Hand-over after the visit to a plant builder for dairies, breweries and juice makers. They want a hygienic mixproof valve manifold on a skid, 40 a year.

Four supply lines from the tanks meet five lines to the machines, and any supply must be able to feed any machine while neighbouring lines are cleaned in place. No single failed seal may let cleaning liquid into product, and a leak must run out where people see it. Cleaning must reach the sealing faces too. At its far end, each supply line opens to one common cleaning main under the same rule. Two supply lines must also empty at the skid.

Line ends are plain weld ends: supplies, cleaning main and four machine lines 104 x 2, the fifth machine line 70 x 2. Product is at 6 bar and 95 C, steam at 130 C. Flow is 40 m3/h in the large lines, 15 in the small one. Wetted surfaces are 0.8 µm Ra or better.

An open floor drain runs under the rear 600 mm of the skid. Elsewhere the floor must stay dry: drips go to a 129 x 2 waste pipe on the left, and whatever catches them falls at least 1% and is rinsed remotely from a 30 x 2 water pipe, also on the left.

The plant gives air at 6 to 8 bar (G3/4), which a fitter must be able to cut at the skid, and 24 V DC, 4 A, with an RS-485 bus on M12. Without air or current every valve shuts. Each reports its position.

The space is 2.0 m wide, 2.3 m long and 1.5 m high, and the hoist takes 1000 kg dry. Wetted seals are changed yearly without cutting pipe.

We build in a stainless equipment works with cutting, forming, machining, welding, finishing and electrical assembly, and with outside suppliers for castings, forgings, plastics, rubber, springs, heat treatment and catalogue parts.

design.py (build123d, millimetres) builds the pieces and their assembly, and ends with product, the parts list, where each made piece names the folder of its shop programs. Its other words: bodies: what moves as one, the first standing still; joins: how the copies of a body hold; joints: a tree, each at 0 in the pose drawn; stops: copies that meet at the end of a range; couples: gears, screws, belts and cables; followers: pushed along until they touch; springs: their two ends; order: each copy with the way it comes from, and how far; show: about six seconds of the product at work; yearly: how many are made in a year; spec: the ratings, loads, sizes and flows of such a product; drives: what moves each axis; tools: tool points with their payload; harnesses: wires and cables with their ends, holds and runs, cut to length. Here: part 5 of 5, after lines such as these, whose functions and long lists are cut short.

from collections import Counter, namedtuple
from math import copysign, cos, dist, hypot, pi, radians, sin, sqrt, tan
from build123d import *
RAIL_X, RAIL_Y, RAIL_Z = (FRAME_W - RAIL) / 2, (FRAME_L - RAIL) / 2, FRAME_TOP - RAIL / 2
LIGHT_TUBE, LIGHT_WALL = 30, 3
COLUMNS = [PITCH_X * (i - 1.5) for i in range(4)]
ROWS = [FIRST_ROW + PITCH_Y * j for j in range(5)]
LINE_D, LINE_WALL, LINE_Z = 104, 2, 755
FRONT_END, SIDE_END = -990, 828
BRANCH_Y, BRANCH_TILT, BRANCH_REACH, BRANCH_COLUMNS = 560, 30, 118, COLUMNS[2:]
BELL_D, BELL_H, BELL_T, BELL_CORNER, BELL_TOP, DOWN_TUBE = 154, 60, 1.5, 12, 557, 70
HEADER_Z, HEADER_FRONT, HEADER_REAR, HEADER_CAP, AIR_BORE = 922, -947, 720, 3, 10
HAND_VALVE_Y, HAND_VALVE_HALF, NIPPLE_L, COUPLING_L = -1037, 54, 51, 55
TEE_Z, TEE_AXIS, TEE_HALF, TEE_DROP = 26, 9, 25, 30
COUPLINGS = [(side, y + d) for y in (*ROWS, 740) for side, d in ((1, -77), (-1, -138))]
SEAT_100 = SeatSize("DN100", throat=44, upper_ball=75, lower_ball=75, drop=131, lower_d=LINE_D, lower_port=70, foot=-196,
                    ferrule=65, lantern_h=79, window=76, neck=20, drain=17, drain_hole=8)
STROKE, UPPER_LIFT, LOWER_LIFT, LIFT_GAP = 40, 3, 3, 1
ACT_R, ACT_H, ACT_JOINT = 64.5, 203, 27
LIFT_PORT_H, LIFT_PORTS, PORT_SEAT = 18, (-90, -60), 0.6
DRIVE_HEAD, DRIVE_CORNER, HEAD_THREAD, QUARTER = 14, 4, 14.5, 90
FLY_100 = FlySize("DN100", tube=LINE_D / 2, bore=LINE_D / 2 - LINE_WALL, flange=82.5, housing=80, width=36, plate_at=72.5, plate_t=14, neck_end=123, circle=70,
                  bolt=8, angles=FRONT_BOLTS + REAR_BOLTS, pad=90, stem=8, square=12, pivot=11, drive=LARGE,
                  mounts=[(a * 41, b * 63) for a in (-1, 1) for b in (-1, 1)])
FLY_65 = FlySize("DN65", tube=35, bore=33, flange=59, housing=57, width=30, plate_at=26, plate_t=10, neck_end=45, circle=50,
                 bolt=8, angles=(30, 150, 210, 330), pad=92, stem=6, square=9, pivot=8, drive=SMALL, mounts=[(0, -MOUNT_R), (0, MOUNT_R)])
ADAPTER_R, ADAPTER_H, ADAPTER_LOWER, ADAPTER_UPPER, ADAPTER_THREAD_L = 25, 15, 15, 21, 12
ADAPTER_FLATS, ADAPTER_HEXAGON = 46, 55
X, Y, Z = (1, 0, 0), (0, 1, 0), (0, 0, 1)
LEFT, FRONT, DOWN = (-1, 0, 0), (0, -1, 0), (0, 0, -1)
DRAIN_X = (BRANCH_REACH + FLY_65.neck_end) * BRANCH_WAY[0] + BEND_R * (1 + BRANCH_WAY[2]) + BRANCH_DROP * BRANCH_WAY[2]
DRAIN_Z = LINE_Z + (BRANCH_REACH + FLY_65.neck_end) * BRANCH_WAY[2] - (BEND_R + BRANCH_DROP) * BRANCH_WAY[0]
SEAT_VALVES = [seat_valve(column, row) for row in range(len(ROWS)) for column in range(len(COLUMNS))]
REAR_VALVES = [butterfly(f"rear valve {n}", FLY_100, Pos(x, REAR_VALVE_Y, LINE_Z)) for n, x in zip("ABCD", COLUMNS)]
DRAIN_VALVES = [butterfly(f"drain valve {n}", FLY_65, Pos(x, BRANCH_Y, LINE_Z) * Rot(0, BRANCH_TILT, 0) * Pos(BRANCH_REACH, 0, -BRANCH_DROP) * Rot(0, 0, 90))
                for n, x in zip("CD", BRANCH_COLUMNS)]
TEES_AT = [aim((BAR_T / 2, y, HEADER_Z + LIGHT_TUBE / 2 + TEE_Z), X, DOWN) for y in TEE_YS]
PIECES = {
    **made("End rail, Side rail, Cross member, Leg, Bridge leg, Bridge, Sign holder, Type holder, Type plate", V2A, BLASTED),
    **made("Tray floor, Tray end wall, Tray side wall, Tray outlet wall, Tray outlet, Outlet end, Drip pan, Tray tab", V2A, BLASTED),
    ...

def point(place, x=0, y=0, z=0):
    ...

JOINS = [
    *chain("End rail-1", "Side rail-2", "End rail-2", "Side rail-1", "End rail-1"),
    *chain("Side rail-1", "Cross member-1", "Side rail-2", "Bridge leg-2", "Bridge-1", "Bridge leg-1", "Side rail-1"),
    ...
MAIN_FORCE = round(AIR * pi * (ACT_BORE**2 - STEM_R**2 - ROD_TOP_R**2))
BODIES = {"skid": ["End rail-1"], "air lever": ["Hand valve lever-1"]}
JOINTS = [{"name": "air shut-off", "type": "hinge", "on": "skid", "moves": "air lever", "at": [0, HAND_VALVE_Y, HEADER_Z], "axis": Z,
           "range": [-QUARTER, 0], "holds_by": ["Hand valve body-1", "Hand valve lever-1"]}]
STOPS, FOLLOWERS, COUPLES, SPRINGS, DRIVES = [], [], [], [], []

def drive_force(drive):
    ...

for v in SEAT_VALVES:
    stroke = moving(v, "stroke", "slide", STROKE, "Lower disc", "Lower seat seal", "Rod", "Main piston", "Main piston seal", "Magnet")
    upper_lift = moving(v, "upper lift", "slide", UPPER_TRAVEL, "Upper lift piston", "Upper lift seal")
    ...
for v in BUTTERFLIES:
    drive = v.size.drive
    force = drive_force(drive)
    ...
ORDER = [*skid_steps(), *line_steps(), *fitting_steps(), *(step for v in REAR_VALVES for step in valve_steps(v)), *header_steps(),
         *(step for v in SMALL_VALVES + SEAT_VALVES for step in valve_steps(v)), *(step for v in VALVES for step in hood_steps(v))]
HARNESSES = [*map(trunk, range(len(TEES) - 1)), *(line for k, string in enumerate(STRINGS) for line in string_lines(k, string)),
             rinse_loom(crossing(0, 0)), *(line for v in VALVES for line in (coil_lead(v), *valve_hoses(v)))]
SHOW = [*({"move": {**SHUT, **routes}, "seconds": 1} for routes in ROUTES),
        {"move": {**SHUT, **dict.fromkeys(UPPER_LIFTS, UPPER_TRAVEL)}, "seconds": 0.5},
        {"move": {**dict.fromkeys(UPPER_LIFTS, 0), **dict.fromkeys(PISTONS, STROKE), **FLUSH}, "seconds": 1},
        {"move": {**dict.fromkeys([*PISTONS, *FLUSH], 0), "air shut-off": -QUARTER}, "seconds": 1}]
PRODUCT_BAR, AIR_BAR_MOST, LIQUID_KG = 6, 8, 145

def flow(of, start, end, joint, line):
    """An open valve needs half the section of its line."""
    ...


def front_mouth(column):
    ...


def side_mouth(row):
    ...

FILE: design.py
SPEC = {
    "size": [1810, 2080, 1315],
    "grams": 850000,
    "volts": 24,
    "watts": 60,
    "mates": [["Hand valve body-1", "G3/4 port", [0, HAND_VALVE_Y - HAND_VALVE_HALF, HEADER_Z], FRONT],
              ["Bus inlet-1", "M12 male", point(TEES_AT[0], 0, -TEE_HALF, TEE_AXIS), FRONT],
              ["Air coupling-1", "push-in 6", [LIGHT_TUBE / 2 + COUPLING_L, COUPLINGS[0][1], HEADER_Z], X],
              ["Lantern DN100-1", "G1/8 port", point(SEAT_VALVES[0].actuator, y=PORT_SEAT - ACT_R, z=LIFT_PORT_H), FRONT],
              ["Adapter-1", "G1/8 port", point(SEAT_VALVES[0].top, y=-ADAPTER_FLATS / 2, z=-ADAPTER_H / 2), FRONT]],
    "work": [{"drive": "valve D1 stroke", "by": "fluid", "out": "valve D1 stroke", "travel": STROKE, "newtons": 1000, "rated": MAIN_FORCE},
             *({"drive": f"{v.name} piston", "by": "fluid", "out": f"{v.name} disc", "travel": QUARTER, "newtons": torque,
                "rated": drive_force(v.size.drive)} for v, torque in ((REAR_VALVES[-1], 40000), (DRAIN_VALVES[-1], 15000)))],
    "loads": [*({"in": copy, "bar": PRODUCT_BAR} for copy in ("Body DN100-1", "Body DN65-1", "Front tube-1", "Rear header-1")),
              *({"in": copy, "bar": AIR_BAR_MOST} for copy in ("Cylinder-1", "Drive cylinder large-1", "Air header-1"))],
    "flows": [flow("water", front_mouth(3), side_mouth(0), "valve D1 stroke", FLY_100),
              flow("water", front_mouth(3), side_mouth(4), "valve D5 stroke", FLY_65),
              flow("water", front_mouth(3), [SIDE_END - 10, RAIL_Y, LINE_Z], "rear valve D piston", FLY_100),
              flow("water", front_mouth(3), [COLUMNS[3] + DRAIN_X, BRANCH_Y, DRAIN_Z - DOWN_TUBE + 10], "drain valve D piston", FLY_65)],
}

product = {
    "name": "Hygienic mixproof valve manifold",
    "yearly": 40,
    "pieces": PIECES,
    "bodies": BODIES,
    "joins": JOINS,
    "joints": JOINTS,
    "stops": STOPS,
    "followers": FOLLOWERS,
    "couples": COUPLES,
    "springs": SPRINGS,
    "drives": DRIVES,
    "tools": [{"on": "Bridge-1", "at": [0, ROWS[2], LINE_Z - SEAT_100.drop / 2], "payload_kg": LIQUID_KG}],
    "order": ORDER,
    "harnesses": HARNESSES,
    "show": SHOW,
    "spec": SPEC,
}
